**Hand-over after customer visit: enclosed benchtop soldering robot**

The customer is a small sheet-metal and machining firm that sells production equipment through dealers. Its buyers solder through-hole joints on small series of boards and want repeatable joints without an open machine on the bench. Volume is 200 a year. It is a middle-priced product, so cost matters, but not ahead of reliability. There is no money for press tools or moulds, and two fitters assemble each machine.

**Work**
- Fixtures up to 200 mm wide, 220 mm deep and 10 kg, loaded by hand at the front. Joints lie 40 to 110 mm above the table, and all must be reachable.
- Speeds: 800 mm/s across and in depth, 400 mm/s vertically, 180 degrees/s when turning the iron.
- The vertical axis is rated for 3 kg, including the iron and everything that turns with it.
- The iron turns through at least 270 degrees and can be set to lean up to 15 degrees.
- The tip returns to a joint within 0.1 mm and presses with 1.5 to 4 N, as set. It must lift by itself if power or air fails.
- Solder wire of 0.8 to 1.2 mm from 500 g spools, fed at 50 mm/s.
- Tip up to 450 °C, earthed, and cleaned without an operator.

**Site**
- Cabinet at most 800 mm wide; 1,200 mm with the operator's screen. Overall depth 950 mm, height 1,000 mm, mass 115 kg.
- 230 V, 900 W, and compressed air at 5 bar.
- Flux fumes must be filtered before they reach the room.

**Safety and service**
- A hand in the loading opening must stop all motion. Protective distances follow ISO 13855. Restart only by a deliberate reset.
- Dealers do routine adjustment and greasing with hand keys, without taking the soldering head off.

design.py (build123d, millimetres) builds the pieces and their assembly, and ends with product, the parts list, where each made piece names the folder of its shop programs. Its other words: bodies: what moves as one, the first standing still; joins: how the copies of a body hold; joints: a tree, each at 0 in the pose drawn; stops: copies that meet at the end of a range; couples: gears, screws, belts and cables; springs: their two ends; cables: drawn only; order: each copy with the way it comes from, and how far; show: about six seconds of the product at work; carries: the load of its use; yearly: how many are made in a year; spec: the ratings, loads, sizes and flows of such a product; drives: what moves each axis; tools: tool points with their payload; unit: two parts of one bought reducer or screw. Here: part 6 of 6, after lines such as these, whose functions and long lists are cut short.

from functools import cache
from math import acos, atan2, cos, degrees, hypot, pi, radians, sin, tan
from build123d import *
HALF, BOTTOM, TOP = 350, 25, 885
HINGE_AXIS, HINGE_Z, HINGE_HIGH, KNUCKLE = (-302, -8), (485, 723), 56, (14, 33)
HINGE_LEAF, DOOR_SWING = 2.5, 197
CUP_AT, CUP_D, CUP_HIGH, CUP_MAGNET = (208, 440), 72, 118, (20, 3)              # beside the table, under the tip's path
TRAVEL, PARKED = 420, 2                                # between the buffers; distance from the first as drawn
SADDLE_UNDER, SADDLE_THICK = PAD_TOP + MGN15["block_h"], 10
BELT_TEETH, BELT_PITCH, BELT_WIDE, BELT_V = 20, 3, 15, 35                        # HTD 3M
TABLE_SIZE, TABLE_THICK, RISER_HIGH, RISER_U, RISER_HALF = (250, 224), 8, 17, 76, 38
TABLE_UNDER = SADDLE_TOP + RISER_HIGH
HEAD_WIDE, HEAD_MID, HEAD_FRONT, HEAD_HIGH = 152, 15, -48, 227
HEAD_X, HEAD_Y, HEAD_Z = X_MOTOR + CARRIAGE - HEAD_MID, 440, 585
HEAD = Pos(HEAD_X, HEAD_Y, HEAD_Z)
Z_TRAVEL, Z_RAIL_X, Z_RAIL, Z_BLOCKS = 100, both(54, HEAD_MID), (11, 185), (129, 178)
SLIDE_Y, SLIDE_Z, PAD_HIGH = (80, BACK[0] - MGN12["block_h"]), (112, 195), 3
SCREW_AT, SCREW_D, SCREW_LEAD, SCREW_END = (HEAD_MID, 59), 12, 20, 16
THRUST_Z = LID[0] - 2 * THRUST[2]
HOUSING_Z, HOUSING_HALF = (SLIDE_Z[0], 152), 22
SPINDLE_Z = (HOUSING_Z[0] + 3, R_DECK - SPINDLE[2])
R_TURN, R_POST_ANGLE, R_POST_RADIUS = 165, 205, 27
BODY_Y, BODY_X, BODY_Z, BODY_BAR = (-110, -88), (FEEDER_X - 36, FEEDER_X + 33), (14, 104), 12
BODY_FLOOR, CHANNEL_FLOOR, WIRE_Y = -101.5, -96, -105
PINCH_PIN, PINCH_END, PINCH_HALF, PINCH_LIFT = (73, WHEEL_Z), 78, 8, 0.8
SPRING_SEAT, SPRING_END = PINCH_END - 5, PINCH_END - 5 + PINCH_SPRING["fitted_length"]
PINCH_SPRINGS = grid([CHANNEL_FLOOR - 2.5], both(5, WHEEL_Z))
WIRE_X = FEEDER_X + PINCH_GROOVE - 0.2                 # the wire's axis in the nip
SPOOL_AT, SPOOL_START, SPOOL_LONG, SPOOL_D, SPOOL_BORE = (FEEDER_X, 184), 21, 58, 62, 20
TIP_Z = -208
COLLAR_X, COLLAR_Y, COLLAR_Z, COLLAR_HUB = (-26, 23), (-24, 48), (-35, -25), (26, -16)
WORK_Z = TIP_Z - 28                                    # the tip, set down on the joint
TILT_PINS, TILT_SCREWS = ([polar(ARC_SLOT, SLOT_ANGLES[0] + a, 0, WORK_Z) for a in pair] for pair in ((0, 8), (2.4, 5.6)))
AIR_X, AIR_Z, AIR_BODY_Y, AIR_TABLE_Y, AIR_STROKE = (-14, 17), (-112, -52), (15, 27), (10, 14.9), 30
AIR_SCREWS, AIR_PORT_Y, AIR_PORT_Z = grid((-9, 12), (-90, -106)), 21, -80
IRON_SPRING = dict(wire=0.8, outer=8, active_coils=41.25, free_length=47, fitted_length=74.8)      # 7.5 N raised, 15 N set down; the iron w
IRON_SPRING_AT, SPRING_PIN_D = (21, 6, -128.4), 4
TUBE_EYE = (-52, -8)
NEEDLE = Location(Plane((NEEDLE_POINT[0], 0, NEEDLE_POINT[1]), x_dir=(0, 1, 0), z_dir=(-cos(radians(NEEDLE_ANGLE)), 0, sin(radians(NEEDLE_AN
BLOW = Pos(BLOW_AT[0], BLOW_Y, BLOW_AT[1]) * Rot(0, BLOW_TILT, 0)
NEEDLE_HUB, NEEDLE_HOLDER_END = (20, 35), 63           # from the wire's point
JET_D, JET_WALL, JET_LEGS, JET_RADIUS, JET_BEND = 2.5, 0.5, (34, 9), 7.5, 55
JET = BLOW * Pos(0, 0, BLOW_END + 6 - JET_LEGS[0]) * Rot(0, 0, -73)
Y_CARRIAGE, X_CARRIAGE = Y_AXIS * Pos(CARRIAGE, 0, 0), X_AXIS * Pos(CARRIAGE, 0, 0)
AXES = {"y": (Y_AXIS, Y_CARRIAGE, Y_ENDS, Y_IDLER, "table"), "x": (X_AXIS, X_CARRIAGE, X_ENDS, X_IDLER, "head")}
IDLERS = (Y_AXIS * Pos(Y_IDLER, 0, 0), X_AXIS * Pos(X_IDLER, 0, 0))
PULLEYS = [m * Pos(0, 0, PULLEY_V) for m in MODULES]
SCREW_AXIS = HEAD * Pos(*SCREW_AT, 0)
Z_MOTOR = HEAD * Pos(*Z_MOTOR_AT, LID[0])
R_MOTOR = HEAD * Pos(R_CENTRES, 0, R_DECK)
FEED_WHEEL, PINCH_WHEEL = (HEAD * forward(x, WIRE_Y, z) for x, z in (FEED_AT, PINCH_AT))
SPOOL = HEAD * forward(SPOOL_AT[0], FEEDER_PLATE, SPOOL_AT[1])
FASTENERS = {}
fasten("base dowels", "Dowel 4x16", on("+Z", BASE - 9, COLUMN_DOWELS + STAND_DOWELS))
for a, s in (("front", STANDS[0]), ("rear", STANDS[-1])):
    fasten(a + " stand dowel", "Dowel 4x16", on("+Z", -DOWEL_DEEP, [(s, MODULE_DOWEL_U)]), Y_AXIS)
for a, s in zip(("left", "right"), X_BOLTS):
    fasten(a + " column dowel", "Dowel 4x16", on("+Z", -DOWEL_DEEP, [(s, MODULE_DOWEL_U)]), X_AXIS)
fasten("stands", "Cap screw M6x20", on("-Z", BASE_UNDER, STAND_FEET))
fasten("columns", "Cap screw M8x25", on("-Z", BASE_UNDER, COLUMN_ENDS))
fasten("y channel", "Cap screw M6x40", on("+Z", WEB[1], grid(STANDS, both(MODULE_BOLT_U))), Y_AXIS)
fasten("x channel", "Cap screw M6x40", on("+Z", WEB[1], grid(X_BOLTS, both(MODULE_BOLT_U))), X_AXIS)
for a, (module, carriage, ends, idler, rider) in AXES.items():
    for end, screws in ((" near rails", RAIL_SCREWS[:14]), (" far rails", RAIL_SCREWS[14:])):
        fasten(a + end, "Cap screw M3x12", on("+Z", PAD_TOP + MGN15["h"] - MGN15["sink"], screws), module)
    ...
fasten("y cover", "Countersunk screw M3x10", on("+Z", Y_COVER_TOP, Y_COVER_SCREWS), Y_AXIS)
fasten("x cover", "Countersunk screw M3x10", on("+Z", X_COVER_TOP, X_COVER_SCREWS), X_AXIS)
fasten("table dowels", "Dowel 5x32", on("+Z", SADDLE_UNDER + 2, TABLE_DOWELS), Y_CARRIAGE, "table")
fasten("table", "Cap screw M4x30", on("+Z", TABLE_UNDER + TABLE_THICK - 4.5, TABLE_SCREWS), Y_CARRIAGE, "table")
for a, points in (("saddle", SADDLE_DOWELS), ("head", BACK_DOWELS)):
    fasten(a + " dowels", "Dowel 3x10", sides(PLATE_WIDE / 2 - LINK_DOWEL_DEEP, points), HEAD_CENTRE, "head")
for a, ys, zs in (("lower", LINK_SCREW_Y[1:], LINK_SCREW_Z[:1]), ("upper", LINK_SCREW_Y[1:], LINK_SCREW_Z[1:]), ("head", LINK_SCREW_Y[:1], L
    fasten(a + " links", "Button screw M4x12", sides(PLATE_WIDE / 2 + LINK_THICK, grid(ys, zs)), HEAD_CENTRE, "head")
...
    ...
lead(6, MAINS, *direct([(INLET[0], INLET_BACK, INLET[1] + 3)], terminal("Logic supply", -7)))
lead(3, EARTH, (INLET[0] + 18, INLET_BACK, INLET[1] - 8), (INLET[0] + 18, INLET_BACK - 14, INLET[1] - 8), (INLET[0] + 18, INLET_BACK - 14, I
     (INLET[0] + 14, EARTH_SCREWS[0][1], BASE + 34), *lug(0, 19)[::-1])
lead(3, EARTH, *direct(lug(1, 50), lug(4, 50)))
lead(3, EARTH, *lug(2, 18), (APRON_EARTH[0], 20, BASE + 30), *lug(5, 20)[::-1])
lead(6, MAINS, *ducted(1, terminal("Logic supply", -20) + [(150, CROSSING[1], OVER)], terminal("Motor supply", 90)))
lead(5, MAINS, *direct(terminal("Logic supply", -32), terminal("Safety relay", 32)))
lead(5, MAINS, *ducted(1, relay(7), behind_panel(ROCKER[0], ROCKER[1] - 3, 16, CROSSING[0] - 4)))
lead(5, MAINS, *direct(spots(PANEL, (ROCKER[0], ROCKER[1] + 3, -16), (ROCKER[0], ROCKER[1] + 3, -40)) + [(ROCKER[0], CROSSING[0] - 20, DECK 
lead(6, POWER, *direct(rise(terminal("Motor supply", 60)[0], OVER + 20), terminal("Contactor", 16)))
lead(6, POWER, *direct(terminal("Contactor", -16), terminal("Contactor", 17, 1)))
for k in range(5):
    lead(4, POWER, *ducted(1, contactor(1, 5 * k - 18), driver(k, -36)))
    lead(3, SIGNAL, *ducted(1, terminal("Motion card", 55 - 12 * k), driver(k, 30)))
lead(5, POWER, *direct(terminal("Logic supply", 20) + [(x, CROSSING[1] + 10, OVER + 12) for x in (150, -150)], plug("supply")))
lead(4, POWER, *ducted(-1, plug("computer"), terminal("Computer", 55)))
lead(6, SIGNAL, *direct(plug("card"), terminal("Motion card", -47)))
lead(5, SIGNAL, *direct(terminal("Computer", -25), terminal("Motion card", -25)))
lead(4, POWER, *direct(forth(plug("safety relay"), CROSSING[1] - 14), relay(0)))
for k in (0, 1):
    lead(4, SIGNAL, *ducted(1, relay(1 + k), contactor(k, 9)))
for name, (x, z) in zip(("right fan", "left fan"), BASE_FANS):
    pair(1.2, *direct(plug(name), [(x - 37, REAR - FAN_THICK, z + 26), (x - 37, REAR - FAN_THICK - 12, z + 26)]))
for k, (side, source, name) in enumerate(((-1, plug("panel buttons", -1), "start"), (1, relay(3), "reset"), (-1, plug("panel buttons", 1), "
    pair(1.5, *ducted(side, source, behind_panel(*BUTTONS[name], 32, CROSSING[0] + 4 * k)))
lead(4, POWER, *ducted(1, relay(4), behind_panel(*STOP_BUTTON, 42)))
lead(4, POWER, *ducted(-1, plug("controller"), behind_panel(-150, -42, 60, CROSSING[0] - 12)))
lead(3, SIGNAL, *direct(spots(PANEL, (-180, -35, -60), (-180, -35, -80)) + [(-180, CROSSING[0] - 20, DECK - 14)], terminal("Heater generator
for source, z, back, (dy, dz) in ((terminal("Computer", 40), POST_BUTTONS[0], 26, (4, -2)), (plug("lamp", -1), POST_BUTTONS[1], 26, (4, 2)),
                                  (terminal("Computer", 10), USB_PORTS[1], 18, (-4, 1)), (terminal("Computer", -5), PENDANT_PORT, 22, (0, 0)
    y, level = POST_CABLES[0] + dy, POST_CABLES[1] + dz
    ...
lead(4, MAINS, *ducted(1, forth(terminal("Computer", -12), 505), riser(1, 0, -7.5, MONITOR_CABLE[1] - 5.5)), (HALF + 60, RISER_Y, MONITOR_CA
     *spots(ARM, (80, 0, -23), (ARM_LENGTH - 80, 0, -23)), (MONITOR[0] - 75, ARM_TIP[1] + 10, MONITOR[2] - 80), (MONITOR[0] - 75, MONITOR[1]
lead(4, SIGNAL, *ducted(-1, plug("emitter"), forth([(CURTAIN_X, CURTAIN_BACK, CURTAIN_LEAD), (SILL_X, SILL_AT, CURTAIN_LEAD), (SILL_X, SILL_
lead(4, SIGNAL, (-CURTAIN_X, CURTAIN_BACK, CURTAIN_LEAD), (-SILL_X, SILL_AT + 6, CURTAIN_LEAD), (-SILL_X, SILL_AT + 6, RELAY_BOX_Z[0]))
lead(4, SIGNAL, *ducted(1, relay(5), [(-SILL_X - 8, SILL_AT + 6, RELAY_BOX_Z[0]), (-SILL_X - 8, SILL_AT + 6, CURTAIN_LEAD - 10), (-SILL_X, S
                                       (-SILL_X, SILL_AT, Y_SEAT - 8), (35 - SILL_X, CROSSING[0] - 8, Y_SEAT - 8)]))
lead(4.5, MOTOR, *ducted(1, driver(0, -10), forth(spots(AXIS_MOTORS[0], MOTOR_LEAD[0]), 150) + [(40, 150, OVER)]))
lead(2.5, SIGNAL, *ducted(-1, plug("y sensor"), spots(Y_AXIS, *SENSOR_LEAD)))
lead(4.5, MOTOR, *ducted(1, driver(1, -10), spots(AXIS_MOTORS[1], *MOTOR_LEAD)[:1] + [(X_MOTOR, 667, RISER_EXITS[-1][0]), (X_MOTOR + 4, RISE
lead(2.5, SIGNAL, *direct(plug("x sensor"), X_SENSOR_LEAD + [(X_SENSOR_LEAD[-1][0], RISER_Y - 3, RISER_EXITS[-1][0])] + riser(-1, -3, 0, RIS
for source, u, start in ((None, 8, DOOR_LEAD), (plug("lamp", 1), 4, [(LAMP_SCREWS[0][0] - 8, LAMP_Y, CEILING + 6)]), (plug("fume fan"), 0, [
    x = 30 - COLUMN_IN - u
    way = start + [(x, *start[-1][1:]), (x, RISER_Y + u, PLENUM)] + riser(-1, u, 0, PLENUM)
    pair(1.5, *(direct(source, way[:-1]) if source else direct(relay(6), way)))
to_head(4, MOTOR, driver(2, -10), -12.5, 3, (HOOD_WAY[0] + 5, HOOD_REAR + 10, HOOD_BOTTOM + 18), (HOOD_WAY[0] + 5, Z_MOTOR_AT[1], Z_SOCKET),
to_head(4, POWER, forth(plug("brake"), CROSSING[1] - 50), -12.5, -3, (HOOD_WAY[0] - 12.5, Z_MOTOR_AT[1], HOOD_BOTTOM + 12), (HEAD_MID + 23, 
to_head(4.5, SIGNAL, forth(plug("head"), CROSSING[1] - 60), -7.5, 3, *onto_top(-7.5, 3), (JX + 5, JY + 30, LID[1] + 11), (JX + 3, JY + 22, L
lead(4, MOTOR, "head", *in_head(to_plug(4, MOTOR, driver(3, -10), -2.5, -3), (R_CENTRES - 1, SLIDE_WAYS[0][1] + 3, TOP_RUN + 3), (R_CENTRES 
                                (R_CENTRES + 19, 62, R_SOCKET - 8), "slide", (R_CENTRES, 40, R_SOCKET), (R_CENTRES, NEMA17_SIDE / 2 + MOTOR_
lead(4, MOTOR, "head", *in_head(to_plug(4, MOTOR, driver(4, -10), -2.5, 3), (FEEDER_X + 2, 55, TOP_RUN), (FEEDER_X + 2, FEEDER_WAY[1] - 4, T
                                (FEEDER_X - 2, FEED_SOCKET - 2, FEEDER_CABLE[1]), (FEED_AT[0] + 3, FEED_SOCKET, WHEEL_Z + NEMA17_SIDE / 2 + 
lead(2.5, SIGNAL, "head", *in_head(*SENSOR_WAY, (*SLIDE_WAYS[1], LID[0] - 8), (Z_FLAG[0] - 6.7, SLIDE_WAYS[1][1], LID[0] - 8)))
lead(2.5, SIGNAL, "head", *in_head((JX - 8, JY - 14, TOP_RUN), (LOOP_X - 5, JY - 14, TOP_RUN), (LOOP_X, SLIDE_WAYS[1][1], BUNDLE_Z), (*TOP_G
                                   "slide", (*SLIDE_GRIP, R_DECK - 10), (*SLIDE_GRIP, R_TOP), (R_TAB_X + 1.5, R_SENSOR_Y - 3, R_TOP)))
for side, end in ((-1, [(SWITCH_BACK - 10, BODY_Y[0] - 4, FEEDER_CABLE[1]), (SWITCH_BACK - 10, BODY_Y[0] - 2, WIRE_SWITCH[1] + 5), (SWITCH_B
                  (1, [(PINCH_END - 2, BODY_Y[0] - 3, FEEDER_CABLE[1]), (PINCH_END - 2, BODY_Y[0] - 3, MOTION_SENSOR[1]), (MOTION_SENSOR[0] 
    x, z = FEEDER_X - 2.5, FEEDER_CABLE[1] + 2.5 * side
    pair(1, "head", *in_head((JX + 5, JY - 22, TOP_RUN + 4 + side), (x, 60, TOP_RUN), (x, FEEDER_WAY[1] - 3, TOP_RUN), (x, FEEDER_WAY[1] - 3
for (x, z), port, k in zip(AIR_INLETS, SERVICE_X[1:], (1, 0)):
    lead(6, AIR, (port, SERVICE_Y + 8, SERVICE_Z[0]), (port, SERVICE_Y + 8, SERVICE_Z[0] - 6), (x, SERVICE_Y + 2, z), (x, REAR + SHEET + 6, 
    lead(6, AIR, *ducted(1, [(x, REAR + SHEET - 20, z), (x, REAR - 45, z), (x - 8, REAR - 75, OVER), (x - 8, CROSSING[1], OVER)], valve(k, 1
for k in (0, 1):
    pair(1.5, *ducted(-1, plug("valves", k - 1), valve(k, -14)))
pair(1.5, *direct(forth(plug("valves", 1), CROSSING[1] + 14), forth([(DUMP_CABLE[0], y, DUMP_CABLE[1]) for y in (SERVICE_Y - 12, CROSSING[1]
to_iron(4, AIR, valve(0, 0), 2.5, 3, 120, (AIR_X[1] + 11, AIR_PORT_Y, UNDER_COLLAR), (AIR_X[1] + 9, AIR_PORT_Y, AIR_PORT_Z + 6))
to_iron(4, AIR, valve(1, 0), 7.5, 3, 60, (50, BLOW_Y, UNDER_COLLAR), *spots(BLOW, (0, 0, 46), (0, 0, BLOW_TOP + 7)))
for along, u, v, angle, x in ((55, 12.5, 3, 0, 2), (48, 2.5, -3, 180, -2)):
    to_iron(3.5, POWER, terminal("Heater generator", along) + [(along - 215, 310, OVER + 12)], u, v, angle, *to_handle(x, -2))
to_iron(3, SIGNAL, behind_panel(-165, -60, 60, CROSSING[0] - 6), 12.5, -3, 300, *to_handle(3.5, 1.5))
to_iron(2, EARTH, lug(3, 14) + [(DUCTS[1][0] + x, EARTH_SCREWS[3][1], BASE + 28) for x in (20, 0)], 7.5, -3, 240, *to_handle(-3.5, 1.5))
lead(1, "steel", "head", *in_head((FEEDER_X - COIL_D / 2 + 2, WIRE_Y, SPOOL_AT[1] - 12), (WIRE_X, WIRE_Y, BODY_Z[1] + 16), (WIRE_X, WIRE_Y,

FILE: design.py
lead(3, "clear", "head", *in_head((WIRE_X, WIRE_Y, BODY_Z[0] - 4), (WIRE_X, WIRE_Y, -65), "spindle", (-115, -80, -20), (-115, TUBE_EYE[1], -10), (*TUBE_EYE, -10), (*TUBE_EYE, -72),
                                  "iron", *spots(NEEDLE, (0, 0, NEEDLE_HOLDER_END + 75), (0, 0, NEEDLE_HOLDER_END - 4))), bend=FEED_BEND)
lead(1, "steel", "iron", *in_head(*spots(NEEDLE, (0, 0, NEEDLE_HOLDER_END - 4), (0, 0, -2))))


def hinge(name, on_body, moves, place, axis=None, **more):
    return {"name": name, "type": "hinge", "on": on_body, "moves": moves, "at": list(place.position), "axis": list(axis or place.z_axis.direction), **more}


def slide(name, on_body, moves, place, axis, travel):
    return {"name": name, "type": "slide", "on": on_body, "moves": moves, "at": list(place.position), "axis": list(axis), "range": list(travel)}


STROKE = (-PARKED, TRAVEL - PARKED)
BELT_RATIO = -360 / (BELT_TEETH * BELT_PITCH)          # degrees of the motor a millimetre
PRESSED = {"Left side panel": ("left studs", "left sill studs"), "Right side panel": ("right studs", "right sill studs"), "Apron panel": ("controller studs", "apron earth stud"),
           "Lower rear panel": ("inlet nuts", "rear earth stud"), "Roof": ("roof nuts",), "Ceiling": ("fume standoffs",), "Chain tray": ("tray nuts",),
           "Left sill": ("left ledge nuts",), "Right sill": ("right ledge nuts",), "Base plate": ("base dowels",), "Y stand": ("front stand dowel",),
           "Left column": ("left column dowel",), "Right column": ("right column dowel",), "Y saddle": ("table dowels",), "X saddle": ("saddle dowels",),
           "Head back plate": ("head dowels",), "R housing": ("housing dowels",), "Iron carrier": ("tilt pins",)}
product = {
    "name": "Enclosed benchtop soldering robot",
    "yearly": 200,

    "pieces": {**{name: made(name, material, finish) for material, finish, names in MADE for name in names},
               **BOUGHT, **{piece: fastener_piece(piece) for piece, places, body in FASTENERS.values()}},
    "bodies": BODIES,
    # Set screws, and the screws of the moving axes, get thread locker (none near acrylic), which the joins leave out
    "joins": [["Apron panel-1", "Apron skirt-1", "weld"],                                  # TIG stitches in the open corner, filled and ground flush
              ["Controller bezel-1", "Apron panel-1", "glue"], ["Z pad-1", "Head bottom plate-1", "glue"], ["Z pad-2", "Head top plate-1", "glue"],
              ["Pinch outer ring-1", "Pinch wheel-1", "glue"], ["Heater switch-1", "Apron panel-1", "snap"], ["R collar-1", "R shaft-1", "clamp"],
              *([f"Outboard outer ring-{k}", f"Pulley bracket-{k}", "glue"] for k in (1, 2)), ["Jet tube-1", "Blow nozzle-1", "glue"],
              *([f"Outboard inner ring-{k}", f"Axis rotor-{k}", "press"] for k in (1, 2)),
              ["Door magnet-1", "Door-1", "glue"], ["Pull plate-1", "Door-1", "glue"], ["Cup magnet-1", "Dross cup-1", "glue"], ["Cup magnet-1", "Deck-2", "magnet"],
              *([c, piece, "press"] for c, piece in zip(named("Post cap", 1, 2) + named("Arm cap", 1, 2) + named("USB socket", 1, 2),
                                                        ones("Left post", "Right post", "Monitor arm", "Monitor arm", "Right post", "Right post"))),
              *([c, piece, "press"] for c, piece in zip(named("Sill bush", 1, 3) + named("Channel bush", 1, 2) + named("Small bush", 1, 3) + named("Lead grip", 1, 2) + ones("Post bush", "Monitor bush"),
                                                        ones("Left sill", "Right sill", "Ceiling", "Y channel", "X beam", "Feeder cover", "Tube holder", "Lower rear panel", "Head top plate",
                                                             "R motor plate", "Right post", "Right column cover"))),
              # self-clinching studs, nuts and standoffs, and dowels
              *([c, piece + "-1", "press"] for piece, groups in PRESSED.items() for group in groups for c in group_copies(group)), [*group_copies("rear stand dowel"), "Y stand-3", "press"]],
    "joints": [slide("y", "frame", "table", Y_CARRIAGE * Pos(0, 0, SADDLE_UNDER), BEHIND, STROKE),
               slide("x", "frame", "head", X_CARRIAGE * Pos(0, 0, SADDLE_UNDER), RIGHT, STROKE),
               slide("z", "head", "slide", HEAD * Pos(HEAD_MID, SLIDE_Y[1], HOUSING_Z[1]), UP, (-Z_TRAVEL, 0)),
               hinge("r", "slide", "spindle", HEAD * Pos(0, 0, SPINDLE_Z[0]), range=[-R_TURN, R_TURN]),
               slide("iron", "spindle", "iron", HEAD * Pos(0, AIR_BODY_Y[0], AIR_PORT_Z), UP, (-AIR_STROKE, 0)),
               hinge("feed", "head", "feed rotor", FEED_WHEEL), slide("pinch", "head", "pinch", PINCH_WHEEL, RIGHT, (0, PINCH_LIFT)), hinge("pinch wheel", "pinch", "pinch wheel", PINCH_WHEEL),
               hinge("spool", "head", "spool", SPOOL * Pos(0, 0, SPOOL_START), holds_by=["Spool wave washer-1", "Spool-1"]),
               *(hinge(a + " rotor", "frame", a + " rotor", place) for a, place in zip(AXES, PULLEYS)),
               *(hinge(a + " idler", "frame", a + " idler", place * Pos(0, 0, BELT_V)) for a, place in zip(AXES, IDLERS)),
               hinge("ball screw", "head", "ball screw", SCREW_AXIS * Pos(0, 0, THRUST_Z)), hinge("z rotor", "head", "z rotor", Z_MOTOR), hinge("r rotor", "slide", "r rotor", R_MOTOR),
               hinge("door", "frame", "door", Pos(*HINGE_AXIS, HINGE_Z[0] + KNUCKLE[1]), range=[-DOOR_SWING, 0], holds_by="hand")],       # two magnets keep it shut
    "stops": [{"joint": "y", "at": STROKE[0], "between": ["Y saddle-1", "Buffer-1"]}, {"joint": "y", "at": STROKE[1], "between": ["Y saddle-1", "Buffer-2"]},
              {"joint": "x", "at": STROKE[0], "between": ["X saddle-1", "Buffer-3"]}, {"joint": "x", "at": STROKE[1], "between": ["X saddle-1", "Buffer-4"]},
              {"joint": "z", "at": -Z_TRAVEL, "between": ["Z slide-1", "Z pad-1"]}, {"joint": "z", "at": 0, "between": ["Z slide-1", "Z pad-2"]},
              *({"joint": "iron", "at": end, "between": ["Air slide table-1", "Air slide-1"]} for end in (-AIR_STROKE, 0)),
              {"joint": "pinch", "at": 0, "between": ["Pinch wheel-1", "Feed wheel-1"]},         # a wire of 1 mm lifts it by 0.3; it is drawn shut
              {"joint": "pinch", "at": PINCH_LIFT, "between": ["Pinch block-1", *group_copies("pinch pin")]},
              {"joint": "door", "at": 0, "between": ["Catch keeper-1", "Magnet catch-1"]}],
    "springs": [{"copy": f"Pinch spring-{k}", "from": ["pinch", *in_head((SPRING_SEAT, *p))], "to": ["head", *in_head((SPRING_END, *p))]} for k, p in enumerate(PINCH_SPRINGS, 1)]
    + [{"copy": "Iron spring-1", "from": ["iron", *in_head(IRON_SPRING_AT)], "to": ["spindle", *in_head((*IRON_SPRING_AT[:2], IRON_SPRING_AT[2] + IRON_SPRING["fitted_length"]))]}],
    "couples": [*({"follows": a + " rotor", "drive": a, "ratio": BELT_RATIO, "between": [f"Axis pulley-{k}", f"Belt block-{k}"], "belt": a.upper() + " belt-1"} for k, a in enumerate(AXES, 1)),
                *({"follows": a + " idler", "drive": a + " rotor", "between": [f"Idler wheel-{k}", f"Axis pulley-{k}"], "belt": a.upper() + " belt-1"} for k, a in enumerate(AXES, 1)),
                {"follows": "ball screw", "drive": "z", "ratio": -360 / SCREW_LEAD, "between": ["Ball screw-1", "Ball nut-1"], "unit": True},
                {"follows": "z rotor", "drive": "ball screw", "between": ["Z pulley-1", "Z pulley-2"], "belt": "Z belt-1"},
                {"follows": "r rotor", "drive": "r", "between": ["R motor pulley-1", "R pulley-1"], "belt": "R belt-1"},
                {"follows": "pinch wheel", "drive": "feed", "between": ["Pinch wheel-1", "Feed wheel-1"], "friction": True}],       # through the wire between them
    "drives": [{"joint": "y", "by": ["Axis motor-1", "Axis rotor-1"], "rated": 120, "peak": 209, "speed": 800},
               {"joint": "x", "by": ["Axis motor-2", "Axis rotor-2"], "rated": 120, "peak": 209, "speed": 800},
               {"joint": "z", "by": ["Z motor-1", "Z rotor-1"], "rated": 140, "peak": 250, "speed": 400, "brake": True},
               {"joint": "r", "by": ["R motor-1", "R rotor-1"], "rated": 0.9, "peak": 1.3, "speed": 180},
               {"joint": "iron", "by": ["Air slide-1", "Air slide table-1"], "rated": 17, "peak": 20, "speed": 100},
               {"joint": "feed", "by": ["Feed motor-1", "Feed rotor-1"], "rated": 0.2, "peak": 0.3, "speed": 360}],
    "tools": [{"on": "Iron tip-1", "at": [HEAD_X, HEAD_Y, HEAD_Z + TIP_Z], "payload_kg": 0.3},            # at its lowest 30 above the plate, where a fixture holds the board under the light curtain
              {"on": "R collar-1", "at": [HEAD_X, HEAD_Y, HEAD_Z + COLLAR_Z[0]], "payload_kg": 2},        # with the iron unit, the 3 kg that Z is rated for
              {"on": "Fixture plate-1", "at": list((Y_CARRIAGE * Pos(0, 0, TABLE_UNDER + TABLE_THICK)).position), "payload_kg": 10}],
    "carries": [{"on": ["Fixture plate-1"], "newtons": 100}],
    "cables": CABLES,
    "order": ORDER,
    "show": [{"move": {"y": 290, "x": 140}, "seconds": 1}, {"move": {"z": -95, "r": 45}, "seconds": 0.6}, {"move": {"iron": WORK_Z - TIP_Z, "feed": 90, "spool": 26}, "seconds": 0.4},
             {"move": {"x": 280, "feed": 450, "spool": 131}, "seconds": 1, "steady": True}, {"move": {"iron": 0, "z": -60}, "seconds": 0.4},
             {"move": {"y": 370, "r": -90}, "seconds": 0.8}, {"move": {"z": -95, "iron": WORK_Z - TIP_Z, "feed": 630, "spool": 183}, "seconds": 0.6}, {"move": {"z": -40, "iron": 0}, "seconds": 0.4},
             {"move": {"x": CUP_AT[0] - HEAD_X, "r": 0}, "seconds": 0.6}, {"move": {"z": -95}, "seconds": 0.3}, {"move": {"z": 0}, "seconds": 0.4}, {"move": {"x": 0, "y": 0}, "seconds": 1}],
    "spec": {"size": [1065, 843, TOP], "grams": 100000,
             "volts": 230, "watts": 900, "hot": {"Iron tip-1": 450, "Heater generator-1": 50},
             "flows": [{"of": "air", "bar": 5, "in": spots(HEAD * BLOW, (0, 0, 4))[0], "out": spots(HEAD * JET * Rot(0, -JET_BEND, 0), (0, 0, 1 - JET_LEGS[1]))[0], "bore": JET_D - 2 * JET_WALL}]},
}
